**Hand-over note: visit to a police bomb disposal unit**

The unit needs a tracked bomb disposal robot with an arm and a gripper. It goes up to suspect packages in buses, trains, stairwells and car parks while its people stay back. We expect to build 40 a year. This is a premium product: reliability counts before price, but not at any price.

What they asked for:

- Lift and hold 7 kg anywhere in the arm's reach, ahead or to the side, without tipping.
- Reach 1.9 m from the arm's foot, also over a sill and down behind it.
- Take packages up to 150 mm wide, and unscrew caps without letting go.
- Drive down a 550 mm gangway. The base may be 1.1 m long at most.
- Keep up with a brisk walk, 1.5 m/s, and climb a 25° ramp with the load.
- Weigh 100 kg at most, so that four people can lift it into a van.
- Work for 3 hours at a mean draw of 350 W from 36 V batteries, changed in the field without tools.
- Live outdoors and in vehicles, to IP65.
- Show the operator the way ahead, the gripper's work and the whole scene, also in the dark, and let him speak to people nearby.
- Leave no wiring along the arm that can snag.
- Take the unit's accessories, which clamp to MIL-STD-1913 rails.
- Have a stop button on the robot that cuts all drives. The arm must not drop, the grip must not open, and pictures must continue.

Our shop is a general precision works with machining, sheet metal, welding and assembly. Regular suppliers cover castings, mouldings, extrusions, printed parts, gears, rubber, springs, finishing and electronics.

## Design

## What 7 kg at arm's length does

The payload sits about 2.0 m from the shoulder, so it alone asks for 7 × 9.81 × 2.02 = 139 N m there. The arm's own weight adds more. That moment sizes the joints and also tries to tip a narrow base. Batteries and track motors therefore go low and aft.

I set out to reach 77 kg. Adding up the pieces gives about 88 kg, an estimate until it is weighed, so I calculate with 88.

## Choices that set the layout

| Question | Taken | Dropped, and why |
|---|---|---|
| Arm | three links of 480, 577 and 610 mm | two of 720 mm: one joint fewer, but no spare elbow to cross a sill and come down behind it |
| Joint gearing | hollow strain wave sets, 160 to 1 | planetary gears: 10 arcminutes of play is 6 mm at the fingertips, and a solid shaft puts the wires outside |
| Grip drive | motor in the wrist, shaft through the hollow roll spindle | motor in the palm: endless roll would need slip rings |
| Track support | wheels in pairs on rocking bogies | fixed axles: a stone under one wheel unloads its neighbour; a bogie lets the two differ by 2 × 69 × sin 7.6° = 18 mm |
| Hull | five milled plates, bolted and sealed | a casting needs patterns and still needs machining at 40 a year; a welded tub warps where the track drives sit |

From the shoulder to the fingertips the arm measures 480 + 577 + 610 + 186 + 275 = 2,128 mm.

## Five joints from one cartridge pattern

Each cartridge holds a frameless motor, a strain wave set, a crossed roller bearing, a spring-applied brake and an output encoder round a hollow shaft. Motor torque reaches the joint through 160 × 0.7 = 112. All figures are in N m; the totals are estimates for the level, stretched arm, still to be tested.

| Joint | Payload alone | Total | Motor × 112 | Gear, mean | Brake × 160 |
|---|---|---|---|---|---|
| Shoulder | 139 | 411 | 308 | 281 | 640 |
| Lower elbow | 106 | 267 | 274 | 281 | 400 |
| Upper elbow | 66 | 122 | 129 | 140 | 256 |
| Wrist pitch | 24 | 32 | 47 | 64 | 128 |

By these estimates the elbows and wrist carry the load continuously, but the lower elbow has only 1 % in hand of its rated 270 N m and the upper one 5 % of its 128, too little to rely on. The shoulder does so only out to about 1.5 m. Beyond that it makes single lifts below its 484 N m peak, and its brake holds. The reason is that turret, shoulder and lower elbow share one gear size.

Holding brakes usually have half the load in reserve. The shoulder's therefore needs 1.5 × 411 / 160 = 3.9 N m and has 4; the lower elbow's needs 2.5 and has it. Brakes of 3 and 2.2 N m would leave only 17 and 32 %. That both fit in a thickness of 14 mm, the supplier must confirm.

The turret uses the shoulder's cartridge. On a 25° side slope it needs about 411 × sin 25° = 174 N m of its rated 280. Its roller bearing also takes the arm's whole tilting moment, which the supplier must confirm.

The lower link is a channel 72 mm high with 4 mm walls. Even the full 411 N m on that trunk, without help from the lid, gives 411,000 × 36 / 439,000 = 34 MPa, little for 7075.

## A grip that locks and a wrist that never winds up

The roll motor gives 8 × 33/17 = 15.5 N m. A 7 kg load held 100 mm off the axis needs 7. As the grip's motor stays behind in the wrist, it must turn in step with the roll, or the worm would move the fingers.

The grip motor drives a worm between two 20-tooth wheels. At 35 % efficiency each finger's cranks get 8 × 20 × 0.35 / 2 = 28 N m, or about 170 N at each fingertip when nearly shut. Holding 7 kg then needs a friction of 69 / (2 × 170) = 0.2. Opened to 150 mm, the cranks' lever has grown from 18 to 30 mm and the squeeze falls to about 110 N, which needs 0.31; so the jaws are chequered. If only one finger meets resistance, its wheel takes both shares, so the drive must then hold the motor to its rating. The worm's lead angle is 4.8°, so it holds without power while its friction stays above 0.08. The tips open to 202 mm.

## Tracks under a narrow hull

The sprocket moves 9 × 57.6 = 518 mm per turn; at 210 rpm that is 1.8 m/s. Rated torque gives 2 × 20 / 0.0825 = 485 N of pull. The ramp needs 95 × 9.81 × sin 25° = 394 N, plus some 40 N of rolling drag.

A spring of 21 N/mm, set 19 mm short, pushes each idler forward with 400 N. The idler can go 16 mm back for stones.

## Eyes, voice and radio

A nose camera with an infrared lamp shows the way, a wrist camera the grip, and a zoom camera on a boom the work from above. A sprung mast carries a camera, a thermal camera, a loudspeaker and the radio. The boom's actuator gives 16 N m; the boom and its camera, 3.7 kg taken at the 427 mm tip, need 15.5. That leaves only 3 %, and the camera can stand 173 mm beyond the tip, so the moment must be worked out piece by piece, and the actuator enlarged if it falls short. The camera axes have 2.4 N m, and their balance is to be tested.

## What the pieces are made of

At 40 a year, machining from stock beats tooling. It asks for pockets open to one side and inner corners with a cutter's radius.

| Pieces | Material | Process |
|---|---|---|
| Hull plates, battery lid, bogies, roller beams | 6061 | milled from plate |
| Deck and link lids | 6061 | laser-cut, countersunk; the deck's seal step milled |
| Turret, links, wrist | 7075 | milled, as they carry the arm's moment |
| Joint housings, rotor shafts | 7075 | turned, then drilled or milled |
| Cable tubes, crossbar | 6061 | sawn from drawn tube |
| Palm, fingers, cranks | 7075 | milled; cranks broached |
| Worm and roll gears; worm wheels | 42CrMo4; phosphor bronze | turned; gears and wheels hobbed |
| Boom, camera cases, mast | 6061 | milled or turned |
| Accessory rails | 6061 | sawn from extrusion, slotted |
| Road wheels | acetal | turned, windows milled |
| Tension springs | stainless 304 | coiled, shot peened |
| Gaskets | closed-cell foam | cut from sheet |
| Circuit boards | FR4 | etched and soldered |

Tracks, motors, gear sets, bearings, camera actuators, cameras, radio and battery packs are bought.

## One trunk of eight wires, and a stop that fails safe

Power, CAN and video run from board to board through 8 mm bores in the joints and inside the links. Only short coiled camera leads, two mast cables and a sleeved lamp lead on the turret show.

The stop button drops two contactors in series, and a relay in the line of the precharge thermistor that bypasses the second one. Whichever of the three welds, the others still cut the drives. Without the relay, a welded first contactor would feed them through the thermistor, too weakly for work, but perhaps enough to keep the brakes open and let the arm drop. Computer, radio and cameras have their own supply. With the drives cut, brakes and worm hold the arm and the grip. Wrist roll has no brake, so an off-centre load may turn it, and with the grip's motor at rest that could also move the fingers.

## Building and servicing it

Drives go into the hull first, then bogies, beams and tracks. Boards follow, then deck and turret. Joint cartridges are built and run on the bench, and the links are added outward while the wires are threaded. Gripper, boom, lids and mast come next, and the packs and their lid last. Small hatches reach the plugs inside the lower link and the forearm.

## Against the brief

What "must" change below isn't in the model that follows yet, and all of it holds up release.

- **7 kg everywhere: missed.** Past 1.5 m the shoulder only makes single lifts. By estimate the robot tips in the last 100 mm ahead and past 1.35 m to the side. The shoulder must get a gear set and motor that carry 1.1 × 411 = 452 N m continuously, a tenth over the estimate, and a brake to match, at the price of the shared size. For the side reach too, powered legs that lock without current must fold out ahead and to both sides; their span and weight are to be worked out. Between bus seats they may find no room, and there the side reach stays short. While no legs stand, the computer stops the arm short of where it would tip the robot, judging by the joints' angles, the motors' load and the robot's slope; that is to be tested.
- **Reach 1.9 m:** met ahead, 2.13 m; missed to the side, where by estimate even the empty arm tips the robot before 1.9 m. The spare elbow is there to cross a sill; that is to be tested.
- **150 mm package:** missed with smooth boxes. The tips open to 202 mm, but at 150 mm the jaws splay by 24° each and tend to push a flat-sided box out, unless friction passes tan 24° = 0.45. The fingertips must get swivelling rubber pads; their weight, the roll motor's new brake and the longer wrist can use up the lower elbow's last 1 %. Both elbows must therefore get stronger drives, and the lower one a stronger brake, for 1.1 × 267 = 294 and 1.1 × 122 = 134 N m plus what these changes add; whether they then carry 7 kg without a break is to be tested.
- **Unscrewing caps:** the wrist turns endlessly; keeping the grip's motor in step with it is to be tested.
- **550 mm gangway:** met with arm and boom camera facing ahead. The grips reach 215 mm to the right; the mast head, at its worst angle, 271 mm to the left: 486 mm. The folded legs must stay within that width, as the robot needs the other 64 mm to steer.
- **Base length 1.1 m:** met as drawn, 953 mm over the tracks with the idlers fully forward. The folded legs may add 147 mm at most.
- **1.5 m/s and 25° ramp:** speed met by calculation. The pull suffices as drawn, but a robot of 100 kg with its load needs 107 × 9.81 × sin 25° = 444 N plus some 45 N of drag, just over the rated 485. The track motors must therefore be geared lower, for which 1.8 m/s leaves room. How long they bear the climb, balance on the ramp and stairs are to be tested.
- **100 kg:** open. As drawn it is 88 kg by estimate; whether the legs, the stronger shoulder and elbows, the roll motor's brake and the pads keep within the other 12 kg is to be worked out, then weighed.
- **3 hours at 350 W, 36 V:** met with new packs, 2 × 612 / 350 = 3.5 h; cold weather is to be tested.
- **Tool-free battery change:** met as to tools, with two draw latches and plugs. The packs have no handles, and fingers find only 24 mm between them and 3 mm outside them. They must get lifting straps; lifting them out in gloves is to be tested.
- **IP65:** to be tested. The battery lid is the weak spot, as its latches pull only 11° downward; deep soft foam is meant to make up for that, but whether they can hold it squeezed from 10 to 6 mm is to be worked out. Frost, heat and shaking in the van are to be tested too.
- **Views and speech, also in the dark:** provided; to be tested.
- **No snagging wires along the arm:** missed at two places. Nothing runs outside the links, but the coiled leads of the wrist and boom cameras can catch. Both must run inside the cameras' mounts; how they pass the clamps there is to be worked out.
- **MIL-STD-1913 rails:** met, 21.2 mm wide with 5.3 mm slots every 10 mm, on the lower link, the forearm and the boom camera; the wrist's rail mostly carries its own camera.
- **Stop button:** drives cut and pictures kept by design; a sure grip is missed, as an off-centre load can turn the wrist and so move the fingers. The brakes with one contactor welded, and the grip under vibration and when a load turns the wrist, are to be tested. The roll motor must get a spring-applied brake, for which the wrist must grow longer, as only 3 mm are free behind that motor; by how much is to be worked out.
- **Price:** not costed. Much milling and five strain wave sets make it dear; the sum must be worked out before release.
- **Reliability:** not shown. The life of gears, bearings and tracks must be worked out, then tried in an endurance run.

design.py (build123d, millimetres) builds the pieces and their assembly, and ends with product, the parts list, where each made piece names the folder of its shop programs. Its other words: bodies: what moves as one, the first standing still; joins: how the copies of a body hold; joints: a tree, each at 0 in the pose drawn; stops: copies that meet at the end of a range; loops: pins that close a linkage; couples: gears, screws, belts and cables; followers: pushed along until they touch; springs: their two ends; order: each copy with the way it comes from, and how far; show: about six seconds of the product at work; bends: pressed aside as the other moves; yearly: how many are made in a year; spec: the ratings, loads, sizes and flows of such a product; drives: what moves each axis; tools: tool points with their payload; harnesses: wires and cables with their ends, holds and runs, cut to length; tolerances: datums, sizes and fits that matter, by piece. Part 1 of 6:

FILE: design.py
"""Tracked bomb disposal robot: a skid-steered base, a six-axis arm with a gripper, a camera boom and a sensor mast.

The robot faces -x. Links are drawn in their own plane: x along the link, z toward the robot's left.
"""

import math
from collections import namedtuple
from contextlib import contextmanager

from build123d import *


YEARLY = 40
PITCH = {2.5: 0.45, 3: 0.5, 4: 0.7, 5: 0.8, 6: 1, 8: 1.25, 10: 1.5, 12: 1, 16: 1.5, 20: 1}
CLEAR = {2.5: 2.9, 3: 3.4, 4: 4.5, 5: 5.5, 6: 6.6, 8: 9, 10: 11}
CAP_HEAD = {2.5: 4.5, 3: 5.5, 4: 7, 5: 8.5, 6: 10, 8: 13, 10: 16}
HEX_KEY = {2.5: 2, 3: 2.5, 4: 3, 5: 4, 6: 5, 8: 6, 10: 8}
LEAD_IN, RUNNING, BOND, EASY = 0.5, 0.04, 0.04, 0.12  # chamfer at seats; play of pins, of bonded seats and of pilots
DOWEL_GRIP = 0.03  # a pressed dowel's hole is reamed that much under size
SEAL_WIDE, SEAL_DEEP, SEAL_THICK = 2, 1.4, 2  # closed-cell foam in a rebate, squeezed by 30 % when the metal faces meet
# Hull plates, drive housings, turret, cartridges, nose, wrist, camera head, cameras, mast and the leads' holes are closed with sealant, which isn't drawn
BEARINGS = {"7000": (10, 26, 8), "6001": (12, 28, 8), "6005": (25, 47, 12), "6803": (17, 26, 5), "6806": (30, 42, 7)}
SEATS = {number: (bore + 0.01, outside - 0.012, wide) for number, (bore, outside, wide) in BEARINGS.items()}  # shafts m5, housings M7

# Hull and deck
HULL_FRONT, HULL_REAR, HULL_HALF, HULL_WALL = -305, 440, 113, 12
BELLY, FLOOR, CHIN, HULL_TOP, DECK = 76, 88, 14, 220, 226
SKIN, HULL_RIM, VENT_Z = 3, 18, 211
BOW_THICK, STERN_THICK, CRADLE_THICK, CRADLE_WEB, CRADLE_TOP = 20, 12, 12, 3, 150
PACK, PACK_X, PACK_Y, PACK_STEP = (270, 80, 125), 150, 52, (45, 22)
DECK_SCREWS = [(x, s * 107) for x in (-255, -170, -75, 20, 130, 240, 335) for s in (1, -1)] + [(-298, y) for y in (-58, 0, 58)] + [(434, y) for y in (-88, 88)]
BOW_NOSE, BOW_LIP, BOW_CREASE = 16, 3, 186
HOOK_Y, HOOK_THICK, HOOK_SCREWS_Z = 86, 12, (135, 195)
LID_FRONT, LID_REAR, LID_HALF, LID_LOW, LID_TOP, RIDGE_TOP = 2, 298, 112, 228, 241, 252
LID_HINGE, HINGE_Y, HINGE_WIDE = (-8, 236), 70, 44
LID_GROOVE, LID_FOAM, FOAM_PLAY = 4, 10, 0.25  # deep foam follows the lid as far as the latches let it rise
HANDLE_Y, HANDLE_SCREWS_X = 82, (146, 280)
LATCH_X, LATCH_Y, LATCH_OPEN, LATCH_SCREWS = 289, 57, 100, [(-26, 0), (-12, 0)]
LEVER_PIN, LOOP_PIN, LOOP_END, LOOP_WIRE = (0, 8), (-13, 7), (23, 0.1), 3
PANEL_FRONT, LEDGE_REAR, CONSOLE_WAIST, PANEL_LEDGE, PANEL_STEP, PANEL_TOP = 303, 334, 362, 237.5, 250, 264
CONSOLE_FRONT, CONSOLE_REAR, LEDGE_HALF, KEEPER_SCREWS = (-45, 18), (-74, 42), 76, [(38, -4), (38, 4)]
PANEL_SCREWS = [(x, s * 86) for x in (328, 420) for s in (1, -1)]
STOP_BUTTON, MAIN_SWITCH, PANEL_SOCKETS = (317, -29), (376, 62), [(398, 22), (317, 2), (384, -54)]
COMPUTER_X, COMPUTER_SCREWS = -205, [(x, y) for x in (-35, 35) for y in (-76, 76)]
POWER_BOARD, POWER_X, POWER_SCREWS = (110, 170), -80, [(x, y) for x in (-50, 50) for y in (-80, 0, 80)]
TIE_BARS = [(45, 0), (150, 0), (255, 0)]
FRONT_GRIP, REAR_GRIP, GRIP_LONG, BRACKET_THICK, ARM_THICK = (-397, 276), (432, 302), 88, 14, 12
BRACKET_SCREWS, LEG_SCREWS, ARM_SCREW = [(-296, 206), (-274, 210)], [(313, 239), (338, 239)], (344, 263)
CROSSBAR, CROSSBAR_D, CROSSBAR_WALL, CROSSBAR_HALF = (346, 290), 25, 3, 182

# Running gear
TRACK_Y, TRACK_WIDE, BELT, CLEAT, TRACK_LINKS = 164, 88, 6, 10, 35
WHEEL_R, WHEEL_IN, WHEEL_OUT, AXLE_HALF, CARRIER = 38, 14, 40, 33, 24
WHEEL_Z = CLEAT + BELT + WHEEL_R
SPROCKET, SPROCKET_R, SPROCKET_TEETH, SPROCKET_THICK = (370, 128.5), 79.5, 9, 14  # teeth and track have a pitch of 57.6 on the cord line
SHORT_CLEAT_IN, CLEAT_PEAK, LUG_IN = 14, 4, SPROCKET_THICK / 2 + 1
Keyway = namedtuple("Keyway", "bore wide top")
SPROCKET_KEY = Keyway(20, 6, 12.8)
IDLER, ROLLERS = (-428, WHEEL_Z), [(-196, 170), (261, 170)]
BOGIE_HALF, BOGIE_RISE, FRONT_BOGIE_X, REAR_BOGIE_X = 69, 46, -128, 184
PIVOT_DOWEL, STOP_PIN, STOP_NOTCH, BOGIE_SWING = (0, 15), (0, -17), 12.5, 7.6
POSTS = [(-135, 170), (185, 170)]
PIVOT_D, POST_D, SPOT_FACE = 44, 30, 1
TENSION_ANGLE, GUIDE_FROM, GUIDE_TO, GUIDE_PIN, TENSION_TRAVEL = 14, 160, 210, 188, (-16, 6)  # back for stones and to fit the track, forward for its length tolerance
ROD_SHOULDER, ROD_SPIGOT, SPIGOT_D, YOKE_PIN, POST_RECESS = 54, 24, 13, 42, 7
ROD_D, THREAD_END, NUTS_FROM, NUT_HIGH = 16, 108, 58, 13
SPRING_FROM, SPRING_D, SPRING_WIRE, SPRING_COILS, SPRING_FREE = NUTS_FROM + 2 * NUT_HIGH, 26, 4, 10, 95  # 400 N as the nuts are set
DAMPER_LOW, DAMPER_TOP = (34, 2), (-52, 150)
SIDE_PLATE, SIDE_PLATE_SCREWS = (7, 160), [(-30, 10), (30, 10)]
DRIVE_PILOT, DRIVE_PCD, TRACK_MOTOR_D, TRACK_MOTOR_LONG, TRACK_MOTOR_PCD = 91, 104, 90, 98, 76

TURRET_X, TABLE_LOW, TURRET_FACE, TABLE_TOP, TABLE_LEFT, TABLE_RIGHT = -205, 250, 262, 274, -106, 70
TABLE_FRONT, TABLE_REAR, TABLE_SIDE, TABLE_ARM = -274, -118, -66, (-202, -136)
TURRET_PCD, TURRET_CUP = 164, 128
SHOULDER = (-238, 358)
LOWER_LONG, LOWER_ANGLE = 480, 46.5
MIDDLE_END, MIDDLE_ANGLE = (568, -102), 153
FORE_LONG, FORE_ANGLE = 610, 180.5
WRIST_ANGLE, BOOM_END, BOOM_ANGLE, TILT_ANGLE = 266, (415, -101), 90, 154
WALL, LINK_IN, LINK_OUT, LINK_LID, LINK_HALF, HUB, SHOULDER_HUB = 4, 44, 82, 4, 36, 53, 60
LINK_FACE, LINK_MID = LINK_OUT + LINK_LID, 65
COVER_LONG, COVER_HIGH, COVER_ROOM, COVER_SEAT, NOTCH_X = 98, 18, 14, 13, 86
COVER_SCREWS = [(x, s * y) for x, y in ((-47, 19.5), (-19.5, 47), (88, 47)) for s in (1, -1)]
SHOULDER_COVER_SCREWS = [(-54.5, 0), (0, 54.5), (96, 54.5), (0, -54.5), (56, -54.5)]
STATUS_LAMPS_X, TERMINAL_Y, TERMINAL_Z = (-37, -25, -13), 9.5, 8
FORE_LID_SCREWS = [(x, s * 30.5) for x in (176, 257, 364, 445) for s in (1, -1)]
LOWER_LID_SCREWS, LID_SEAM = [(140, 54.5), (140, -38), (160, 48), (160, -34), *((x, s * 30.5) for x in (245, 325) for s in (1, -1))], 150
STRAP_WIDE, STRAP_PLAY, STRAP_LEDGES = 12, 0.2, [(LID_SEAM, 51), (LID_SEAM, -36)]
FORE_RAILS_X, LOWER_RAIL_X = (211, 416), 285
RAIL_LONG, RAIL_PITCH, RAIL_SLOT, RAIL_HIGH, RAIL_FOOT = 100, 10, 5.3, 9.4, 24  # MIL-STD-1913
RAIL_HEAD = [(7.8, 3.2), (10.6, 6), (10.6, 6.6), (7.8, RAIL_HIGH)]
RAIL_EARS, RAIL_SCREWS = [(x, y) for x in (-39, 39) for y in (-17, 17)], [(-25, 0), (25, 0)]
SHORT_RAIL, SHORT_RAIL_EARS = 60, [(x, y) for x in (-19, 19) for y in (-17, 17)]
HATCH_SCREWS, HATCH_THICK, HATCH_HOLE = [(x, y) for x in (-19, 19) for y in (-11, 11)], 2.5, 22
LOWER_HATCHES, FORE_HATCHES = [(70, SHOULDER_HUB), (LOWER_LONG - 48, HUB)], [(FORE_LONG - 48, -HUB)]
TIE_MOUNT_HIGH, LOWER_TIES, FORE_TIES = 4.5, (140, 240, 340), (140, 250, 360, 470)
COLLAR_LONG, COLLAR_SCREWS = 28, [(x, y) for x in (-31, 31) for y in (-31, 31)]
MIDDLE_HUB, MIDDLE_NEAR, MIDDLE_BOSS, MIDDLE_FAR, THIN_LID = 50, 13, 30, -34, 3
ROOT_R, ROOT_END = 62, 96  # the hub round the size 32 gearing that the payload needs stands 12 proud of the link's edge
MIDDLE_LID_SCREWS = [(114, 33), (114, -31), (214, 33), (240, -31), (330, -12), (345, -71), (445, -57), (460, -115)]
CAP_SCREWS = [(x, s * y) for x, y in ((-46, 19), (19, 46)) for s in (1, -1)]
ELBOW_CAP_HIGH, BOOM_SEAT_HIGH, ELBOW_CAP_SCREWS = 18, 25, [*CAP_SCREWS, (91, 33), (89, -43)]
MIDDLE_BOARD, MIDDLE_TIES = (385, -59, -21), [(160, 0), (260, -10), (474, -81), (476, -102)]
HOUSING_HALF, HOUSING_NEAR, HOUSING_FAR = 63, 42, -54
HOUSING_REAR, REAR_TOP, FOOT, FOOT_WIDE, FOOT_FRONT = 118, -31, 7, 15, -34
HOUSING_FEET = [(x, z) for x in (-26, -10, 86, 108) for z in (HOUSING_NEAR + 8, HOUSING_FAR - 8)]
HOUSING_COVER_SCREWS = [(-40, 25), (-28, -44), (20, 44), (62, -52)]
NOSE_FRONT, NOSE_LENS_Y, NOSE_BROW, NOSE_CHIN, NOSE_FACET, NOSE_TAPER = -95, -5, 21, (16, 38), (25, 9), (62, 22)
NOSE_PORTS_Y, NOSE_PORTS_Z, PORT_D = 34, (-20, 0, 20), 11
BROW_SCREWS, CHIN_SCREWS = ([(y, z) for z in NOSE_PORTS_Z[::2]] for y in (54, -54))
CHEEK_THICK, CHEEK_SCREWS = 10, [(x, 263) for x in (-192, -170, -148)]
LAMP, LAMP_DIP, LAMP_WIDE, LAMP_HOLES = (-280, 348), 8, 84, [(0, 0), (12, 0), (24, 0)]
TURRET_BOARD, TURRET_TIES = (-148, -3, -90), [(-253, 3, 180), (-171, -76, -90)]
SERVICE_LID, SERVICE_SCREWS = (95.5, -6), [(x, z) for x in (-11, 11) for z in (-39, 39)]

# Joint cartridges, from the face that seats on the link toward the output
Bay = namedtuple("Bay", "floor air splices shield brake_seat brake_screw")  # along a motor: the floor, the air at each end of its windings, their splices, the end shield
ROOMY, CLOSE = Bay(7, 1.5, 2.5, 4.2, 4, 16), Bay(4.5, 1, 1, 2.2, 4.5, 14)  # in a close bay the windings reach round both bearings
Gearing = namedtuple("Gearing", "size od spline ring pcd screw teeth cup hub_pcd hub_screw bearing flange out_pcd frame motor gap rotor stack winding bay brake web link_pcd main_screw ring_screw out_screw rated peak")
LARGE = Gearing(32, 112, 110, 14, 100, 5, 81.3, 37.8, 40, 8, 22.5, 84, 56, "32", 85, 63, 51, 26, 6, CLOSE, 82, 8, 100, 55, 20, 20, 280, 484)
MEDIUM = Gearing(25, 85, 85, 10, 75, 4, 63.5, 31.8, 30, 6, 18.5, 62, 44, "25", 60, 43, 33, 23, 4.5, CLOSE, 60, 6, 75, 45, 16, 16, 128, 229)
SMALL = Gearing(20, 70, 70, 7.5, 62, 3, 50.8, 28.8, 24, 5, 14.5, 50, 34, "20", 50, 35, 26, 14, 4, ROOMY, 50, 6, 62, 35, 12, 14, 47, 120)
SLIM = LARGE._replace(frame="32 slim", motor=76, gap=57, rotor=46, stack=28, winding=5, brake=70, link_pcd=90, rated=270, peak=420)  # its motor fits an elbow's hub
Stack = namedtuple("Stack", "floor iron iron_end front shield spline spline_end cup out")
MOTOR_BACK, MOTOR_FLOOR, BRAKE_BACK, STANDOFF, TUBE_END = -20, -13, -34, 5, -42
BEARING_BOSS, FRONT_BEARING = 31, 6.4  # round each of the rotor's bearings; from the front one's shoulder to the circular spline
TUBE_D, TUBE_WALL, ROTOR_BORE, ROTOR_END, ROTOR_FLAT, SKIRT, MAIN_HOLES, BENCH_SEAT = 10, 1, 11, 16, 7.2, 3, 16, 6
BOARD_THICK, DRIVER_BOARD, DRIVER_PCD = 1.6, (80, 76), 40
BRANCH_BOARD, BRANCH_SCREWS, BOARD_BOSS = (58, 42), [(-25, -17), (25, 17)], 8

# Sockets of the boards, and the nets of their pins
VOLTS, PEG_D = 36, 3
DRIVER_SOCKETS = {"J1": (33.3, 28), "J2": (33.3, 10), "J3": (33.3, -5), "J4": (36.5, -17), "J5": (36.5, -27), "J6": (31.5, -34), "J7": (19, 33)}
BRANCH_SOCKETS = {"J1": (-22.3, 0), "J2": (22.3, 0), "J3": (0, 0), "J4": (-12, 16), "J5": (4, 16), "J6": (-12, -16), "J7": (4, -16), "J8": (16, -16)}
POWER_SOCKETS = {"J1": (38, -20), "J2": (38, 20), "J3": (38, -46), "J4": (38, 46), "J5": (40, -60), "J6": (40, 60), "J7": (-42, 24), "J8": (22, 72), "J9": (-42, -40), "J10": (22, -72)}
TRUNK_NETS = ["VDRV", "VAUX", "CANH", "ETH_P", "GND", "GND", "CANL", "ETH_N"]
DRIVE_NETS, VIDEO_NETS, BUS_NETS = ["VMOT", "GND", "CANH", "CANL"], ["VAUX", "GND", "ETH_P", "ETH_N"], ["VAUX", "GND", "CANH", "CANL"]
SWITCH_NETS = ["KEY", "ON", "ON", "RUN"]

# Wrist and gripper
WRIST_NEAR, WRIST_FAR, WRIST_MID, WRIST_TOP, WRIST_LOW = 14, -62, -24, -56, 50
WRIST_END, PLATE_END, CASE_END, STEP_END, BOSS_END, PALM_AT = 130, 138, 163, 177, 185, 186
ROLL_Y, ROLL_MODULE, ROLL_TEETH, PINION_TEETH = -25, 1.5, 33, 17
PINION_Y = ROLL_Y + ROLL_MODULE * (ROLL_TEETH + PINION_TEETH) / 2
ROLL_WIDE, ROLL_BACKLASH, WHEEL_BACKLASH, ROLL_KEY = 12, 0.08, 0.15, Keyway(25, 4, 14.3)
ROLL_GEAR_AT, ROLL_BEARINGS_AT, SPINDLE_FLANGE = 142, (154, 172), 180
GEAR_MOTOR_D, GEAR_MOTOR_LONG, GEAR_MOTOR_PCD, MOTOR_SHAFT, MOTOR_FLAT = 36, 76, 28, 8, 3
CASE_SCREWS = [(y, WRIST_MID + z) for y in (-49, 43) for z in (-29, 29)]
WRIST_LID_SCREWS = [(-47, 0), (0, 44), (10, -50), (80, 44), (125, -25), (125, 25)]
WRIST_BOARD, WRIST_RAIL_X = (28, 1, -90), 65
PALM_SCREWS = [(y, z) for y in (-20, 20) for z in (-10, 10)]
PALM_HALF, PALM_SPLIT, PALM_COVER_SCREWS = 20, 16, [(8, 33), (8, -33), (71, 22), (71, -22)]
PALM_RIDGE, PLATE_SEAT, PLATE_THICK, PLATE_SCREW = 30, 29, 3, [(52, 0)]
WORM_MODULE, WHEEL_TEETH, WORM_D, WORM_FROM, WORM_TO, WHEEL_WIDE = 2, 20, 23.8, 24, 56, 16
WORM_BEARINGS_AT, WORM_SEAT = (-1.9, 62), BEARINGS["7000"][1] + BOND
WORM_ANGLE = math.degrees(math.asin(WORM_MODULE / WORM_D))
WORM_LEAD = math.pi * WORM_MODULE / math.cos(math.radians(WORM_ANGLE))
CRANK_AT, CRANK_LONG, CRANK_ANGLE, CRANK_HEX, CRANK_HUB = (40, 32), 33, 36, 12, 8
FINGER_PIVOT, FINGER_PIN, FINGER_HALF, FINGER_TIP, PIN_D, SIDE_PLAY = (98, 33), (105, 53), 10, 275, 6, 0.3
JAW_HOLLOW, JAW_FLAT = [(202, 22, 8), (170, 34, 60), (126, 25, 3)], [(FINGER_TIP, 0.1, 1), (255, 0.1, 1)]
KNURL_PITCH, KNURL_ACROSS, KNURL_ALONG = 3, 0.8, 0.6  # grooves of 90 degrees, that deep

# Boom, cameras and mast
Servo = namedtuple("Servo", "d long pcd screw out out_pcd bore flange")
BOOM_SERVO, CAMERA_SERVO = Servo(68, 30, 78, 4, 46, 34, 12, 88), Servo(44, 28, 36, 3, 26, 18, 9, 0)
BOOM_NEAR, BOOM_FAR, BOOM_TIP_R = -70, -108, 39
BOOM_LID_SCREWS = [(-47, 0), (0, 47), (0, -47), (88, 46), (116, -46), (240, -37), (245, -90), (347, -125), (365, -67), (443, -120)]
BOOM_BOARD, BOOM_TIES = (190, -46, -19), [(90, 0), (325, -91), (95, -30)]
TILT_HALF, TILT_TAIL, TILT_NECK, TILT_FACE, TILT_BACK, TILT_FRONT, TILT_BEVEL = 38, -54, 32, 62, -34, 42, 18
PAN_HEAD_D, PAN_HEAD_HIGH, PAN_FLAT, PAN_SOCKET, PAN_PLUG_Z = 58, 52, 22, (-20, 0, 32), 22
SHOE, SHOE_HALF, SHOE_ENDS, SHOE_KNOB = 19, 26, (-14, 44), (25, 7)
TILT_LID_SCREWS, PAN_PLATE_SCREWS = [(-48, 21), (-31, -13), (26, 21), (26, -28)], [(y, z) for y in (-13, 21) for z in (-31, 31)]
SHOE_SCREWS, CAMERA_RAIL_X = [(-4, 0), (36, 0)], 12
BOOM_CAMERA, BOOM_CAMERA_SCREWS = (134, 72, 70), [(y, 35 + z) for y in (-29.5, 29.5) for z in (-28.5, 28.5)]
ZOOM_SCREWS = [(-12, 35), (28, 35)]
PANE, PANE_RECESS = 2, 2.4  # a pane is bonded to its frame, and no screw bears on it
WRIST_CAMERA, WRIST_CAMERA_SCREWS, CLAMP_HIGH = (95, 48, 34), [(x, y) for x in (-43, 43) for y in (-19.5, 19.5)], 34
MAST_Y, MAST_PAN, MAST_TILT, FOOT_TOP, SEAT_HIGH, SPRING_GAP, MAST_LONG = -172, 17, 12, 42, 27, 15, 128
MOUNT_PCD, MOUNT_D, MAST_PCD, MAST_FLANGE_PCD = 60, 34, 32, 54
HEAD_FRONT, HEAD_BACK, HEAD_HALF, HEAD_HIGH, HEAD_NECK, NECK_Z = 44, -42, 49, 170, 38, 130
SPEAKER_Z, WINDOW_Z, HEAD_AXIS_Z = 80, 148, 232
WINDOW_SCREWS = [(y, z) for y in (-22, 22) for z in (-9, 9)]
HEAD_CHEEK_SCREWS = [(-24, 150), (24, 150)]
CHEEK_POCKET_LOW = HEAD_HIGH + 2  # above the head's top, so that rain runs out
RADIO_BOX_DEEP, RADIO_BOX_SCREWS, RADIO_SCREWS = 44, [(s * y, z) for y, z in ((43, 6), (43, 123)) for s in (1, -1)], [(0, 40), (0, 90)]
ANTENNAS, ANTENNA_LONG = [(-70, 32), (-70, -32)], 460
EYE_BACK, EYE_FRONT, EYE_HALF, EYE_HIGH, EYE_LAMPS = -45, 62, 37, 35, [(42, 10), (-42, 10)]
EYE_SCREWS, MODULE_SCREWS = [(s * y, z) for y, z in ((38, 25), (39, -5)) for s in (1, -1)], [(y, z) for y in (-19, 19) for z in (-19, 19)]

X, Y, Z = Vector(1, 0, 0), Vector(0, 1, 0), Vector(0, 0, 1)
ORIGIN = [(0, 0)]


# ---------------------------------------------------------------- points, sketches and features


def polar(r, angle, centre=(0, 0)):
    return centre[0] + r * math.cos(math.radians(angle)), centre[1] + r * math.sin(math.radians(angle))


def bolt_circle(pcd, count, start=0, centre=(0, 0)):
    return [polar(pcd / 2, start + 360 * k / count, centre) for k in range(count)]


def moved(points, x, y=0, angle=0):
    """Points turned about the origin, then shifted."""
    return [(*polar(p[1], angle + 90, polar(p[0], angle, (x, y))), *p[2:]) for p in points]


def heading(a, b):
    return math.degrees(math.atan2(b[1] - a[1], b[0] - a[0]))


def about_x(half):
    return [*half, *((p[0], -p[1], *p[2:]) for p in half[::-1])]


def about_y(half):
    return [*half, *((-p[0], *p[1:]) for p in half[::-1])]


def on_x(x, points):
    return [(x, a, b) for a, b in points]


def on_y(y, points):
    return [(a, y, b) for a, b in points]


def on_z(z, points):
    return [(a, b, z) for a, b in points]


def hub_end(half):
    """The upper two corners of an eight-sided hub's free end."""
    corner = half * math.tan(math.pi / 8)
    return [(-half, corner), (-corner, half)]


def outline(points, radius=0):
    """A polygon with rounded corners; a third number is that corner's own radius."""
    corners = []
    for before, here, after in zip([points[-1], *points], points, [*points[1:], points[0]]):
        p, r = Vector(here[:2]), here[2] if len(here) > 2 else radius
        a, b = (Vector(before[:2]) - p).normalized(), (Vector(after[:2]) - p).normalized()
        half = math.acos(max(-1, min(1, a.dot(b)))) / 2
        back = r / math.tan(half)
        corners.append((p + a * back, p + (a + b).normalized() * (r / math.sin(half) - r), p + b * back) if back > 0.01 else (p,))
    with BuildSketch(mode=Mode.PRIVATE) as sketch:
        with BuildLine():
            for corner, following in zip(corners, [*corners[1:], corners[0]]):
                if len(corner) > 1:
                    ThreePointArc(*corner)
                if (corner[-1] - following[0]).length > 1e-6:
                    Line(corner[-1], following[0])
        make_face()
    return sketch.sketch


def oblong(x0, x1, y0, y1, radius=0):
    return outline([(x0, y0), (x1, y0), (x1, y1), (x0, y1)], radius)


def discs(d, centres=ORIGIN):
    with BuildSketch(mode=Mode.PRIVATE) as sketch:
        with Locations(*centres):
            Circle(d / 2)
    return sketch.sketch


def hexagon(across):
    return outline(bolt_circle(across / math.cos(math.pi / 6), 6))


def flatted(d, flat):
    """A round with one flat, that far from the axis toward +x."""
    with BuildSketch(mode=Mode.PRIVATE) as sketch:
        Circle(d / 2)
        with Locations((flat + d / 2, 0)):
            Rectangle(d, d, mode=Mode.SUBTRACT)
    return sketch.sketch


def pattern(shape, places):
    """A sketch repeated at places (x, y) or (x, y, angle)."""
    with BuildSketch(mode=Mode.PRIVATE) as sketch:
        with Locations(*(Location((p[0], p[1], 0), p[2] if len(p) > 2 else 0) for p in places)):
            add(shape)
    return sketch.sketch


def around(shape, count, start=0):
    return pattern(shape, [(0, 0, start + 360 * k / count) for k in range(count)])


def wraps(wheels):
    """Centre, radius, and the angles at which a belt meets and leaves each of its (centre, radius) wheels, anticlockwise."""
    leaves = [heading(a, b) - math.degrees(math.acos((r - s) / math.dist(a, b))) for (a, r), (b, s) in zip(wheels, [*wheels[1:], wheels[0]])]
    return [(centre, r, meets, meets + (leaves - meets) % 360) for (centre, r), meets, leaves in zip(wheels, [leaves[-1], *leaves], leaves)]


def belted(wheels, above=0):
    """The outline of arcs and tangents round some circles, or that far outside them."""
    arcs = [[polar(r + above, angle, centre) for angle in (a, (a + b) / 2, b)] for centre, r, a, b in wraps(wheels)]
    with BuildSketch(mode=Mode.PRIVATE) as sketch:
        with BuildLine():
            for arc, following in zip(arcs, [*arcs[1:], arcs[0]]):
                ThreePointArc(*arc)
                Line(arc[-1], following[0])
        make_face()
    return sketch.sketch


def room(points, wall, bosses=(), corner=5.5, boss_d=11):
    """The pocket inside a wall, round its screw bosses, with the corners that a cutter leaves."""
    with BuildSketch(mode=Mode.PRIVATE) as sketch:
        add(outline([p[:2] for p in points]))
        offset(amount=-wall - corner)
        if bosses:
            with Locations(*bosses):
                Circle(boss_d / 2 + corner, mode=Mode.SUBTRACT)
        offset(amount=corner)
    return sketch.sketch


def grown(shape, by):
    with BuildSketch(mode=Mode.PRIVATE) as sketch:
        add(shape)
        offset(amount=by)
    return sketch.sketch


def gear_outline(module, teeth, backlash, helix=0):
    """Involute teeth of 20 degrees, the first on +x."""
    slant = math.cos(math.radians(helix))
    r, pressure = module * teeth / 2 / slant, math.atan(math.tan(math.radians(20)) / slant)
    base, root, tip = r * math.cos(pressure), r - 1.25 * module, r + module
    unrolled = lambda at: math.tan(math.acos(base / at)) - math.acos(base / at)
    half = lambda at: math.degrees(math.pi / 2 / teeth - backlash / 2 / r + unrolled(r) - unrolled(max(at, base)))
    radii = [max(base, root) + (tip - max(base, root)) * k / 4 for k in range(5)]
    with BuildSketch(mode=Mode.PRIVATE) as sketch:
        with BuildLine():
            for k in range(teeth):
                middle, step = 360 * k / teeth, 360 / teeth
                for side in (-1, 1):
                    Spline(*(polar(at, middle + side * half(at)) for at in radii))
                    if root < base:
                        Line(polar(root, middle + side * half(root)), polar(base, middle + side * half(base)))
                ThreePointArc(polar(tip, middle - half(tip)), polar(tip, middle), polar(tip, middle + half(tip)))
                ThreePointArc(polar(root, middle + half(root)), polar(root, middle + step / 2), polar(root, middle + step - half(root)))
        make_face()
    return sketch.sketch


def pad(sketch, start, end, along="z", mode=Mode.ADD):
    """Extrudes a sketch between two levels. It is drawn in (x, y) along z, in (x, z) along y and in (y, z) along x."""
    plane, way = {"x": (Plane.YZ, X), "y": (Plane.XZ, Y), "z": (Plane.XY, Z)}[along]
    extrude(sketch.moved(Pos(way * min(start, end)) * plane.location), amount=abs(end - start), dir=way, mode=mode)


def pocket(sketch, start, end, along="z"):
    pad(sketch, start, end, along, Mode.SUBTRACT)


def trim(sketch, start, end, along="z"):
    pad(sketch, start, end, along, Mode.INTERSECT)


def turned(profile, mode=Mode.ADD):
    """Revolves (diameter, z) points about z; a third number chamfers that corner."""
    points, corners = [], [Vector(p[0] / 2, p[1]) for p in profile]
    for before, here, after, given in zip([corners[-1], *corners], corners, [*corners[1:], corners[0]], profile):
        points += [here + (other - here).normalized() * given[2] for other in (before, after)] if len(given) > 2 else [here]
    revolve(outline([(p.X, p.Y) for p in points]).moved(Plane.XZ.location), Axis.Z, mode=mode)


def holes(mouths, way, steps):
    """Holes of (diameter, depth) steps that go in at the mouths."""
    section = Face(Wire.make_polygon([(0, 0, steps[0][1]), *((d / 2, 0, z) for d, z in steps), (0, 0, steps[-1][1])]))
    with Locations(*(Plane(mouth, z_dir=way) for mouth in mouths)):
        add(Solid.revolve(section, 360, Axis.Z), mode=Mode.SUBTRACT)


def drill(mouths, way, d, depth):
    holes(mouths, way, [(d, 0), (d, depth)])


def seat(mouths, way, d, depth):
    """A bore with a lead-in."""
    holes(mouths, way, [(d + 2 * LEAD_IN, 0), (d, LEAD_IN), (d, depth)])


def tap(mouths, way, d, depth):
    """A blind thread, with its core drilled three pitches deeper."""
    core = d - PITCH[d]
    holes(mouths, way, [(d, 0), (d, depth), (core, depth), (core, depth + 3 * PITCH[d])])


def countersink(mouths, way, d, depth, above=0):
    head = 2.24 * d
    holes(mouths, way, [(head, -above)] * bool(above) + [(head, 0), (CLEAR[d], (head - CLEAR[d]) / 2), (CLEAR[d], depth)])


def counterbore(seats, way, d, depth, above):
    """A clearance hole under the head's seat, and the head's room above it."""
    head = CAP_HEAD[d] + 0.75
    holes(seats, way, [(head, -above), (head, 0), (CLEAR[d], 0), (CLEAR[d], depth)])


def rim(builder, axis, end):
    """The outer edges of the first (0) or last (-1) flat faces along an axis."""
    return [edge for face in builder.faces().filter_by(axis).group_by(axis)[end] for edge in face.outer_wire().edges()]


def ring(bore, outside, high, low=0):
    with BuildPart() as part:
        turned([(bore, low), (outside, low), (outside, high), (bore, high)])
    return part.part


def rebate(opening, face, inward):
    """A gasket's seat round an opening in a face; inward is the sign of z into the metal."""
    pocket(grown(opening, SEAL_WIDE), face, face + inward * SEAL_DEEP)


def gasket(opening, face, inward):
    floor = face + inward * SEAL_DEEP
    with BuildPart() as foam:
        pad(grown(opening, SEAL_WIDE - 0.2), floor, floor - inward * SEAL_THICK)
        pocket(opening, floor, floor - inward * SEAL_THICK)
    return foam.part


# ---------------------------------------------------------------- hull

FRONT_PIVOT, REAR_PIVOT = (FRONT_BOGIE_X, WHEEL_Z + BOGIE_RISE), (REAR_BOGIE_X, WHEEL_Z + BOGIE_RISE)
BOGIES = {"front": FRONT_PIVOT, "rear": REAR_PIVOT}
BOGIE_AXLES = [(-BOGIE_HALF, -BOGIE_RISE), (BOGIE_HALF, -BOGIE_RISE)]
HULL_IN = HULL_HALF - HULL_WALL
STAND_OFF_HULL = TRACK_Y - CARRIER / 2 - HULL_HALF + SPOT_FACE
HINGE_SCREWS = [(-14, -13), (-14, 13)]
TURRET_SCREWS = bolt_circle(TURRET_PCD, 8, 22.5)
HULL_SCREWS = [(HULL_FRONT + BOW_THICK / 2, z) for z in (104, 150, 186)] + [(HULL_REAR - STERN_THICK / 2, z) for z in (86, 150, 196)]
BELLY_SCREWS = [(x, (BELLY + FLOOR) / 2) for x in (-260, -170, -80, 10, 100, 220, 300)]
CRADLE_X, CRADLE_SCREWS_Z = PACK[0] / 2 + 0.5 + CRADLE_WEB - CRADLE_THICK / 2, (104, 138)
SIDE_SCREWS = HULL_SCREWS + BELLY_SCREWS + [(PACK_X + s * CRADLE_X, z) for s in (1, -1) for z in CRADLE_SCREWS_Z]
HATCHWAY = (PACK_X - PACK[0] / 2 - 2, PACK_X + PACK[0] / 2 + 2, -95, 95)


def hull_side(s):
    """The hull is bolted from five plates, with sealant in the seams, as no cutter here reaches its floor"""
    side, inward = s * HULL_HALF, Y * -s
    with BuildPart() as plate:
        pad(outline([(HULL_FRONT, HULL_TOP), (HULL_FRONT, BELLY + CHIN), (HULL_FRONT + CHIN, BELLY), (HULL_REAR, BELLY), (HULL_REAR, HULL_TOP)]), s * HULL_IN, side, "y")
        for front, rear in ((-270, -150), (-113, 10), (27, 163), (202, 273), (291, 313)):
            pocket(oblong(front, rear, FLOOR + 2, HULL_TOP - HULL_RIM, 10), s * HULL_IN, s * (HULL_HALF - SKIN), "y")
        seat(on_y(side, [SPROCKET]), inward, DRIVE_PILOT, HULL_WALL)
        drill(on_y(side, bolt_circle(DRIVE_PCD, 4, 45, SPROCKET)), inward, 6, HULL_WALL)
        drill(on_y(side, BRACKET_SCREWS), inward, 8, HULL_WALL)
        drill(on_y(side, [FRONT_PIVOT, REAR_PIVOT]), inward, PIVOT_D, SPOT_FACE)
        drill(on_y(side, POSTS), inward, POST_D, SPOT_FACE)
        drill(on_y(side, [FRONT_PIVOT, REAR_PIVOT]), inward, CLEAR[10], HULL_WALL)
        drill(on_y(side, POSTS), inward, 10, HULL_WALL)
        drill(on_y(side, moved([FRONT_PIVOT, REAR_PIVOT], *PIVOT_DOWEL)), inward, 8 - DOWEL_GRIP, HULL_WALL)
        countersink(on_y(side, SIDE_SCREWS), inward, 4, HULL_WALL)
        tap(on_z(HULL_TOP, [p for p in DECK_SCREWS if s * p[1] > HULL_IN]), -Z, 5, 10)
    return plate.part


def make_left_hull_side():
    return hull_side(-1)


def make_right_hull_side():
    return hull_side(1)


def edge_threads(points):
    """The threads in both edges of a plate that stands between the hull's sides."""
    for s in (1, -1):
        tap(on_y(s * HULL_IN, points), Y * -s, 4, 9)


def make_bow():
    """Its chamfered nose covers the ends of the sides and of the deck; the tow hooks are let into it."""
    face, lip, back, chin = HULL_FRONT - BOW_NOSE, HULL_FRONT - BOW_LIP, HULL_FRONT + BOW_THICK, BELLY + CHIN
    with BuildPart() as bow:
        pad(outline([(HULL_FRONT, HULL_TOP), (HULL_FRONT, chin), (HULL_FRONT + CHIN, BELLY), (back, BELLY), (back, HULL_TOP)]), -HULL_IN, HULL_IN, "y")
        pad(outline([(HULL_FRONT, DECK), (lip, DECK), (face, BOW_CREASE), (face, chin + BOW_NOSE), (lip, chin + BOW_LIP), (HULL_FRONT, chin + BOW_LIP)]), -HULL_HALF, HULL_HALF, "y")
        pocket(pattern(oblong(-HOOK_THICK / 2 - 0.2, HOOK_THICK / 2 + 0.2, chin, DECK), about_y([(HOOK_Y, 0)])), face, HULL_FRONT, "x")
        for low, high, floor in ((chin + 2, HULL_TOP - HULL_RIM, HULL_FRONT + SKIN), (chin + BOW_NOSE + 2, BOW_CREASE, face + SKIN)):
            pocket(oblong(-HOOK_Y + 9, HOOK_Y - 9, low, high, 10), floor, back, "x")
        drill(on_x(back, [(s * HOOK_Y, z) for z in HOOK_SCREWS_Z for s in (1, -1)]), -X, CLEAR[6], BOW_THICK)
        tap(on_z(HULL_TOP, [p for p in DECK_SCREWS if p[0] < back]), -Z, 5, 10)
        edge_threads(HULL_SCREWS[:3])
    return bow.part


def make_stern():
    front = HULL_REAR - STERN_THICK
    with BuildPart() as stern:
        pad(oblong(-HULL_IN, HULL_IN, BELLY, HULL_TOP), front, HULL_REAR, "x")
        pocket(oblong(-HULL_IN + 15, HULL_IN - 15, FLOOR + 2, HULL_TOP - HULL_RIM, 10), front, HULL_REAR - SKIN, "x")
        tap(on_z(HULL_TOP, [p for p in DECK_SCREWS if p[0] > front]), -Z, 5, 10)
        drill([(HULL_REAR, 0, VENT_Z)], -X, 12, STERN_THICK)
        edge_threads(HULL_SCREWS[3:])
    return stern.part


def make_belly():
    front, rear, bosses = HULL_FRONT + BOW_THICK, HULL_REAR - STERN_THICK, moved(COMPUTER_SCREWS, COMPUTER_X) + moved(POWER_SCREWS, POWER_X)
    with BuildPart() as belly:
        pad(oblong(front, rear, -HULL_IN, HULL_IN), BELLY, FLOOR)
        for start, end in ((front + 6, 39), (51, 146), (154, 249), (261, rear - 6)):
            pocket(oblong(start, end, -HULL_IN + 14, HULL_IN - 14, 10), BELLY + SKIN, FLOOR)
        for x, y in bosses:
            pad(oblong(x - 6, x + 6, y - 6 - 12 * (y < 0), y + 6 + 12 * (y > 0), 5.9), BELLY, FLOOR)
        fillet([e for e in belly.edges().filter_by(Axis.Z) if any(abs(abs(e.center().X - x) - 6) < 0.01 for x, _ in bosses) and abs(e.center().Y) > HULL_IN - 14.01], 4.5)
        pocket(oblong(SPROCKET[0] - 25, SPROCKET[0] + 25, -HULL_IN, HULL_IN), FLOOR - 5, FLOOR)  # clears the track motors
        tap(on_z(FLOOR, bosses), -Z, 3, 6.5)
        tap(on_z(FLOOR, TIE_BARS), -Z, 4, 7)
        edge_threads(BELLY_SCREWS)
    return belly.part


def make_pack_cradle():
    half = CRADLE_THICK / 2
    with BuildPart() as cradle:
        pad(outline(about_y([(HULL_IN, FLOOR), (HULL_IN, CRADLE_TOP), (24, CRADLE_TOP, 3), (24, 108, 9)])), -half, half, "x")
        pocket(pattern(oblong(-PACK[1] / 2 - 0.3, PACK[1] / 2 + 0.3, FLOOR, CRADLE_TOP), [(PACK_Y, 0), (-PACK_Y, 0)]), -half, half - CRADLE_WEB, "x")
        for s in (1, -1):
            drill([(0, s * HULL_IN, z) for z in CRADLE_SCREWS_Z], Y * -s, 4, HULL_IN - PACK_Y - PACK[1] / 2)
    return cradle.part


def deck_seal(play):
    """The band that laps the inner edge of the hull's rim"""
    inside = oblong(HULL_FRONT + BOW_THICK - 2, HULL_REAR - STERN_THICK - 3, 3 - HULL_IN, HULL_IN - 3, 0.5)
    with BuildSketch(mode=Mode.PRIVATE) as band:
        add(grown(inside, 3 + SEAL_WIDE - play))
        add(inside, mode=Mode.SUBTRACT)
    return band.sketch


def deck_blank():
    with BuildPart() as deck:
        pad(oblong(HULL_FRONT, HULL_REAR, -HULL_HALF, HULL_HALF, 3), HULL_TOP, DECK)
        pocket(discs(TURRET_CUP + 1, [(TURRET_X, 0)]), HULL_TOP, DECK)
        pocket(oblong(*HATCHWAY, 10), HULL_TOP, DECK)
        pocket(outline([(340, -76), (418, -76), (418, 76), (340, 76), (340, 12), (309, 12), (309, -39), (340, -39)], 8), HULL_TOP, DECK)
        countersink(on_z(DECK, DECK_SCREWS), -Z, 5, 9)
        drill(on_z(DECK, moved(TURRET_SCREWS, TURRET_X)), -Z, 6, 9)
        drill(on_z(DECK, PANEL_SCREWS), -Z, 6, 9)
        drill(on_z(DECK, [p for s in (1, -1) for p in moved(HINGE_SCREWS, LID_HINGE[0], s * HINGE_Y)]), -Z, 4, 9)
    return deck.part


def make_deck():
    with BuildPart() as deck:
        add(deck_blank())
        pocket(deck_seal(0), HULL_TOP, HULL_TOP + SEAL_DEEP)
    return deck.part


def make_deck_gasket():
    with BuildPart() as foam:
        pad(deck_seal(0.2), HULL_TOP + SEAL_DEEP - SEAL_THICK, HULL_TOP + SEAL_DEEP)
    return foam.part


def lid_seal(play):
    with BuildSketch(mode=Mode.PRIVATE) as sketch:
        add(grown(oblong(*HATCHWAY, 10), 8 + play))
        add(grown(oblong(*HATCHWAY, 10), 2 - play), mode=Mode.SUBTRACT)
    return sketch.sketch


def make_lid_gasket():
    with BuildPart() as foam:
        pad(lid_seal(0), -LID_FOAM, 0)
    return foam.part


def make_battery_lid():
    with BuildPart() as lid:
        ear = LID_HINGE[0] - 6
        pad(outline(about_x([(LID_FRONT, HINGE_Y + HINGE_WIDE / 2 + 0.5, 2), (ear, HINGE_Y + HINGE_WIDE / 2 + 0.5, 0), (ear, LID_HALF, 0), (LID_REAR, LID_HALF, 6)])), LID_LOW, LID_TOP)
        rise = RIDGE_TOP - LID_TOP
        with BuildSketch(Plane.XY.offset(LID_TOP)):
            add(oblong(14, 250, -44, 44))
        extrude(amount=rise, taper=45)
        pocket(outline([(ear - 1, LID_LOW - 1), (ear + 5, LID_LOW - 1), (ear - 1, LID_LOW + 5)]), -LID_HALF, LID_HALF, "y")
        pocket(oblong(*HATCHWAY, 10), LID_LOW, LID_TOP - SKIN)
        pocket(oblong(26, 238, -32, 32, 10), LID_LOW, RIDGE_TOP - SKIN)
        pocket(lid_seal(FOAM_PLAY), LID_LOW, LID_LOW + LID_GROOVE)
        for s in (1, -1):
            drill(on_y(s * LID_HALF, [LID_HINGE]), Y * -s, 5.1, 20)
            drill(on_z(LID_TOP, [(x, s * HANDLE_Y) for x in HANDLE_SCREWS_X]), -Z, CLEAR[5], 5)
            drill(on_z(LID_TOP, moved(LATCH_SCREWS, LATCH_X, s * LATCH_Y)), -Z, CLEAR[3], 5)
    return lid.part


def make_pack_pad():
    with BuildPart() as foam:
        pad(oblong(-40, 40, 0, 1.2 * (LID_TOP - SKIN - FLOOR - PACK[2])), -12.5, 12.5)
    return foam.part


def make_lid_hinge():
    with BuildPart() as block:
        low = DECK - LID_HINGE[1]
        pad(outline([(-21, low), (6, low), (6, 6, 5.5), (-7, 6, 5.5), (-7, low + 6), (-21, low + 6, 1)]), -HINGE_WIDE / 2, HINGE_WIDE / 2, "y")
        drill([(0, HINGE_WIDE / 2, 0)], -Y, 5 - DOWEL_GRIP, HINGE_WIDE)
        drill(on_z(low + 6, HINGE_SCREWS), -Z, CLEAR[4], 6)
    return block.part


def make_lid_handle():
    front, rear = HANDLE_SCREWS_X
    with BuildPart() as handle:
        pad(outline([(front - 10, 0), (front - 7, 38, 3), (front + 52, 56, 130), (rear + 10, 18, 4), (rear + 10, 0), (rear - 9, 0), (rear - 9, 19, 4), (front + 52, 49, 120), (front + 10, 35, 5), (front + 10, 0)]), -12, 12, "y")
        tap([(x, 0, 0) for x in HANDLE_SCREWS_X], Z, 5, 10)
    return handle.part


def console_plan(waist, rear, sides):
    """The console's narrow front block, and what lies behind it between two sides."""
    (near, far), (left, right) = CONSOLE_FRONT, sides
    return [(PANEL_FRONT, near), (waist, near, 8.5), (waist, left), (rear, left), (rear, right), (waist, right), (waist, far, 8.5), (PANEL_FRONT, far)]

def panel_room():
    bosses = [(LEG_SCREWS[1][0], 100), (422, 88), (426, 102)]
    return room(console_plan(LEDGE_REAR, HULL_REAR - 3, (-HULL_HALF, HULL_HALF)), WALL, about_x(bosses), 8.5, 18)


def make_panel_gasket():
    return gasket(panel_room(), DECK, 1)


def make_rear_panel():
    """Three steps: ledges for the latches' keepers, a plinth that carries the crossbar, and the console."""
    console = console_plan(CONSOLE_WAIST, HULL_REAR - 3, CONSOLE_REAR)
    with BuildPart() as panel:
        pad(oblong(PANEL_FRONT, HULL_REAR, -HULL_HALF, HULL_HALF, 2), DECK, PANEL_STEP)
        pad(outline(console, 4), PANEL_STEP, PANEL_TOP)
        chamfer(rim(panel, Axis.Z, -1), 2)
        for inner, outer in zip(CONSOLE_FRONT, (-LEDGE_HALF, LEDGE_HALF)):
            pocket(oblong(PANEL_FRONT - 10, LEDGE_REAR, inner, outer, 4.5), PANEL_LEDGE, PANEL_STEP)
        pocket(panel_room(), DECK, PANEL_STEP - WALL)
        pocket(room(console, WALL, corner=8.5), DECK, PANEL_TOP - WALL)
        rebate(panel_room(), DECK, 1)
        counterbore(on_z(PANEL_STEP - 6, PANEL_SCREWS), -Z, 6, 18, 6)
        drill([(*STOP_BUTTON, PANEL_TOP), (*MAIN_SWITCH, PANEL_STEP)], -Z, 16, WALL)
        drill(on_z(PANEL_TOP, PANEL_SOCKETS), -Z, 12, WALL)
        for s in (1, -1):
            tap(on_y(s * HULL_HALF, LEG_SCREWS), Y * -s, 8, 14)
            tap(on_z(PANEL_LEDGE, moved(KEEPER_SCREWS, LATCH_X, s * LATCH_Y)), -Z, 3, 7)
    return panel.part


def make_tow_hook():
    with BuildPart() as hook:
        pad(outline([(0, 108), (0, 226, 4), (-12, 246, 12), (-40, 246, 14), (-46, 212, 4), (-46, 196, 2), (-24, 196, 6), (-24, 128, 7), (-40, 128, 7), (-40, 156, 2), (-50, 156, 2), (-50, 108, 16)]), -HOOK_THICK / 2, HOOK_THICK / 2)
        drill([(-25, 226, HOOK_THICK / 2)], -Z, 16.5, HOOK_THICK)
        tap([(0, z, 0) for z in HOOK_SCREWS_Z], -X, 6, 14)
    return hook.part


def make_grip_bracket():
    x, z = FRONT_GRIP
    with BuildPart() as bracket:
        pad(outline([(-264, 202, 8), (-264, 219, 8), (-358, 253, 20), (x + 3, z + 20, 13), (x - 20, z - 1, 13), (-370, 228, 20), (-303, 195, 6)]), -BRACKET_THICK / 2, BRACKET_THICK / 2)
        chamfer(rim(bracket, Axis.Z, 0) + rim(bracket, Axis.Z, -1), 1)
        drill(on_z(BRACKET_THICK / 2, BRACKET_SCREWS), -Z, CLEAR[8], BRACKET_THICK)
        drill(on_z(BRACKET_THICK / 2, [FRONT_GRIP]), -Z, CLEAR[8], BRACKET_THICK)
    return bracket.part


def make_crossbar_leg():
    x, z = CROSSBAR
    with BuildPart() as leg:
        pad(belted([*((at, 10) for at in LEG_SCREWS), (CROSSBAR, 20)]), -BRACKET_THICK / 2, BRACKET_THICK / 2)
        chamfer(rim(leg, Axis.Z, 0) + rim(leg, Axis.Z, -1), 1.5)
        seat(on_z(BRACKET_THICK / 2, [CROSSBAR]), -Z, CROSSBAR_D, BRACKET_THICK)
        drill(on_z(BRACKET_THICK / 2, [*LEG_SCREWS, ARM_SCREW]), -Z, CLEAR[8], BRACKET_THICK)
        drill([(x, z + 20, 0)], -Y, 6, 12)
    return leg.part


def make_grip_arm():
    half = ARM_THICK / 2
    with BuildPart() as arm:
        pad(belted([(ARM_SCREW, 9), (REAR_GRIP, 14), (CROSSBAR, 17)]), -half, half)
        chamfer(rim(arm, Axis.Z, 0) + rim(arm, Axis.Z, -1), 1)
        for s in (1, -1):
            pocket(outline([(365, 268), (415, 287), (415, 309), (365, 304)], 4.5), s * 1.5, s * half)
        seat(on_z(half, [CROSSBAR]), -Z, CROSSBAR_D + EASY, ARM_THICK)
        drill(on_z(half, [ARM_SCREW]), -Z, 8, ARM_THICK)
        drill(on_z(half, [REAR_GRIP]), -Z, CLEAR[8], ARM_THICK)
    return arm.part


def make_crossbar():
    with BuildPart() as tube:
        add(ring(CROSSBAR_D - 2 * CROSSBAR_WALL, CROSSBAR_D, CROSSBAR_HALF, -CROSSBAR_HALF))
        drill([(0, CROSSBAR_D / 2, s * (HULL_HALF + BRACKET_THICK / 2)) for s in (1, -1)], -Y, 6.1, CROSSBAR_D / 2)  # the legs' set screws key it
    return tube.part


def make_grip():
    with BuildPart() as grip:
        turned([(0, 0), (27, 0, 1), (27, 6), (22, 9), (22, GRIP_LONG - 10), (27, GRIP_LONG - 7), (27, GRIP_LONG, 1.5), (16, GRIP_LONG, 1), (16, GRIP_LONG - 30), (0, GRIP_LONG - 34.8)])
        tap([(0, 0, 0)], Z, 8, 21)
    return grip.part


# ---------------------------------------------------------------- running gear

WRAPPED = [(IDLER, WHEEL_R), (moved(BOGIE_AXLES, *REAR_PIVOT)[1], WHEEL_R), (SPROCKET, SPROCKET_R), (ROLLERS[0], WHEEL_R)]


def track_stations(phase):
    """(x, y, outward angle) on the cord line at each pitch, counted from the sprocket's rearmost tooth."""
    legs, turns, zero = [], wraps(WRAPPED), 0
    for (centre, r, a, b), (following, s, _, _) in zip(turns, [*turns[1:], turns[0]]):
        cord = r + BELT / 2
        if centre == SPROCKET:
            zero = sum(leg[0] for leg in legs) + math.radians(-a % 360) * cord
        legs.append((math.radians(b - a) * cord, centre, cord, a, True))
        legs.append((math.dist(polar(r, b, centre), polar(s, b, following)), centre, cord, b, False))
    length, stations = sum(leg[0] for leg in legs), []
    for k in range(TRACK_LINKS):
        run = (zero + (k + phase) * length / TRACK_LINKS) % length
        for long, centre, cord, angle, bent in legs:
            if run <= long:
                angle += math.degrees(run / cord) * bent
                stations.append((*polar(0 if bent else run, angle + 90, polar(cord, angle, centre)), angle))
                break
            run -= long
    return stations


def cleat(root, crest, profile):
    """A tapered bar across the track; profile is its (height over the cord line, z) outline."""
    with BuildPart() as bar:
        pad(outline(about_x([(0.5, root / 2), (BELT / 2 + CLEAT, crest / 2)])), -TRACK_WIDE / 2, TRACK_WIDE / 2)
        trim(outline(profile), -root, root, "y")
    return bar.part


def make_track():
    """Steel cords lie in the belt's middle plane, on both sides of the windows; they aren't drawn"""
    half, top = TRACK_WIDE / 2, BELT / 2 + CLEAT
    end, saddle = half - 2, top - CLEAT_PEAK
    full = cleat(16, 8, about_x([(0.5, end), (saddle, end - 1), (top, end - 6)]))
    peaked = [cleat(12, 4, [(0.5, a), (top, a + 1), (top, a + 5), (saddle, a + 11), (saddle, b - 4), (0.5, b)]) for a, b in ((-end, -SHORT_CLEAT_IN), (SHORT_CLEAT_IN, end))]
    with BuildPart() as track:
        pad(belted(WRAPPED, BELT), -half, half)
        pocket(belted(WRAPPED), -half, half)
        for phase, cleats in ((0.5, [full]), (0, peaked)):
            with Locations(*(Location((x, y, 0), angle) for x, y, angle in track_stations(phase))):
                add(cleats)
        for s in (1, -1):  # guide lugs
            pad(pattern(outline(about_x([(-1, 5.5), (-11, 1.5)])), track_stations(0.5)), s * LUG_IN, s * (WHEEL_IN - 1))
        pocket(pattern(outline(about_x([(-5, 9.5), (5, 12.5)])), track_stations(0)), -SPROCKET_THICK / 2 - 2, SPROCKET_THICK / 2 + 2)  # drive windows
    return track.part


def sprocket_blank():
    half = SPROCKET_THICK / 2
    with BuildPart() as sprocket:
        with BuildSketch(Plane.XY.offset(-half)) as wheel:
            Circle(SPROCKET_R)
            add(around(outline(about_x([(SPROCKET_R - 4, 9.5), (SPROCKET_R + 9, 4.5, 3)])), SPROCKET_TEETH))
            fillet([v for v in wheel.vertices() if abs(math.hypot(v.X, v.Y) - SPROCKET_R) < 0.01], 2.6)
        extrude(amount=SPROCKET_THICK)
        for s in (1, -1):
            pocket(discs(2 * SPROCKET_R - 22), s * (half - 4), s * half)
        pad(discs(32), -19, half + 3)
        pocket(around(outline(about_x([(25, 5, 3.5), (63, 18, 5)])), SPROCKET_TEETH, 20), -half, half)
        seat([(0, 0, -19)], Z, SPROCKET_KEY.bore, 30)
    return sprocket.part


def keyed(blank, key):
    """A hub with its keyway to DIN 6885"""
    with BuildPart() as hub:
        add(blank)
        pocket(oblong(0, key.top, -key.wide / 2, key.wide / 2), blank.bounding_box().min.Z, blank.bounding_box().max.Z)
    return hub.part


def make_sprocket():
    return keyed(sprocket_blank(), SPROCKET_KEY)


def make_drive_housing():  # from the hull's side outward
    bore = SEATS["6005"][1]
    with BuildPart() as housing:
        turned([(bore, -HULL_WALL, LEAD_IN), (DRIVE_PILOT - EASY, -HULL_WALL, LEAD_IN), (DRIVE_PILOT - EASY, 0), (118, 0), (118, 7, 1), (58, 7), (58, 41, 1), (bore, 41, LEAD_IN), (bore, 20), (42, 20), (42, 17), (bore, 17)])
        drill(on_z(7, bolt_circle(DRIVE_PCD, 4, 45)), -Z, CLEAR[6], 7)
        counterbore(on_z(1, bolt_circle(TRACK_MOTOR_PCD, 4)), -Z, 6, 13, 6)
    return housing.part


def make_drive_shaft():
    journal = SEATS["6005"][0]
    with BuildPart() as shaft:
        turned([(0, -10), (31, -10, 1), (31, 5), (journal, 5), (journal, 31.5, LEAD_IN), (20 - RUNNING / 2, 31.5), (20 - RUNNING / 2, 60, LEAD_IN), (0, 60)])
        tap([(0, 0, 60)], -Z, 8, 19)
        pocket(oblong(-20, 20, -5, 5), -10, 0)  # takes the gear motor's tang
        pocket(oblong(-3, 3, 36, 56, 2.99), 6.5, 12, "x")
    return shaft.part


def make_bearing_spacer():  # it carries the sprocket screw's clamp from one inner ring to the other
    return ring(BEARINGS["6005"][0] + EASY, 31, 3)


def make_end_cap():
    with BuildPart() as cap:
        turned([(CLEAR[8], 0), (29, 0), (29, 5.5, 1.5), (CLEAR[8], 5.5)])
        countersink([(0, 0, 5.5)], -Z, 8, 5.5)
    return cap.part


def make_road_wheel():
    d, bore = 2 * WHEEL_R, BEARINGS["6001"][0] + RUNNING
    with BuildPart() as wheel:
        turned([(bore, CARRIER / 2 + 0.3, LEAD_IN), (16.5, CARRIER / 2 + 0.3), (16.5, WHEEL_IN), (d, WHEEL_IN, 1.5), (d, WHEEL_OUT, 1.5), (d - 10, WHEEL_OUT), (d - 10, WHEEL_OUT - 3), (CLEAR[5], WHEEL_OUT - 3), (CLEAR[5], AXLE_HALF), (bore, AXLE_HALF)])
        countersink([(0, 0, WHEEL_OUT - 3)], -Z, 5, 4)
        with BuildSketch(Plane.XY.offset(WHEEL_IN)) as windows:
            Circle(WHEEL_R - 5)
            Circle(10, mode=Mode.SUBTRACT)
            with PolarLocations(WHEEL_R / 2, 3, 90):
                Rectangle(WHEEL_R, 7, mode=Mode.SUBTRACT)
            fillet([v for v in windows.vertices() if abs(v.Y) > 0.01], 4.5)
        extrude(amount=WHEEL_OUT, mode=Mode.SUBTRACT)
    return wheel.part


def make_wheel_axle():
    journal, collar = SEATS["6001"][0], CARRIER / 2 - SEATS["6001"][2]
    with BuildPart() as axle:
        turned([(0, -AXLE_HALF), (journal, -AXLE_HALF, LEAD_IN), (journal, -collar), (15, -collar), (15, collar), (journal, collar), (journal, AXLE_HALF, LEAD_IN), (0, AXLE_HALF)])
        for s in (1, -1):
            tap([(0, 0, s * AXLE_HALF)], Z * -s, 5, 10)
    return axle.part


def axle_seats(centres):
    """Two bearing seats with a shoulder between them."""
    _, outside, wide = SEATS["6001"]
    drill(on_z(CARRIER / 2, centres), -Z, outside - 4, CARRIER)
    for s in (1, -1):
        seat(on_z(s * CARRIER / 2, centres), Z * -s, outside, wide)
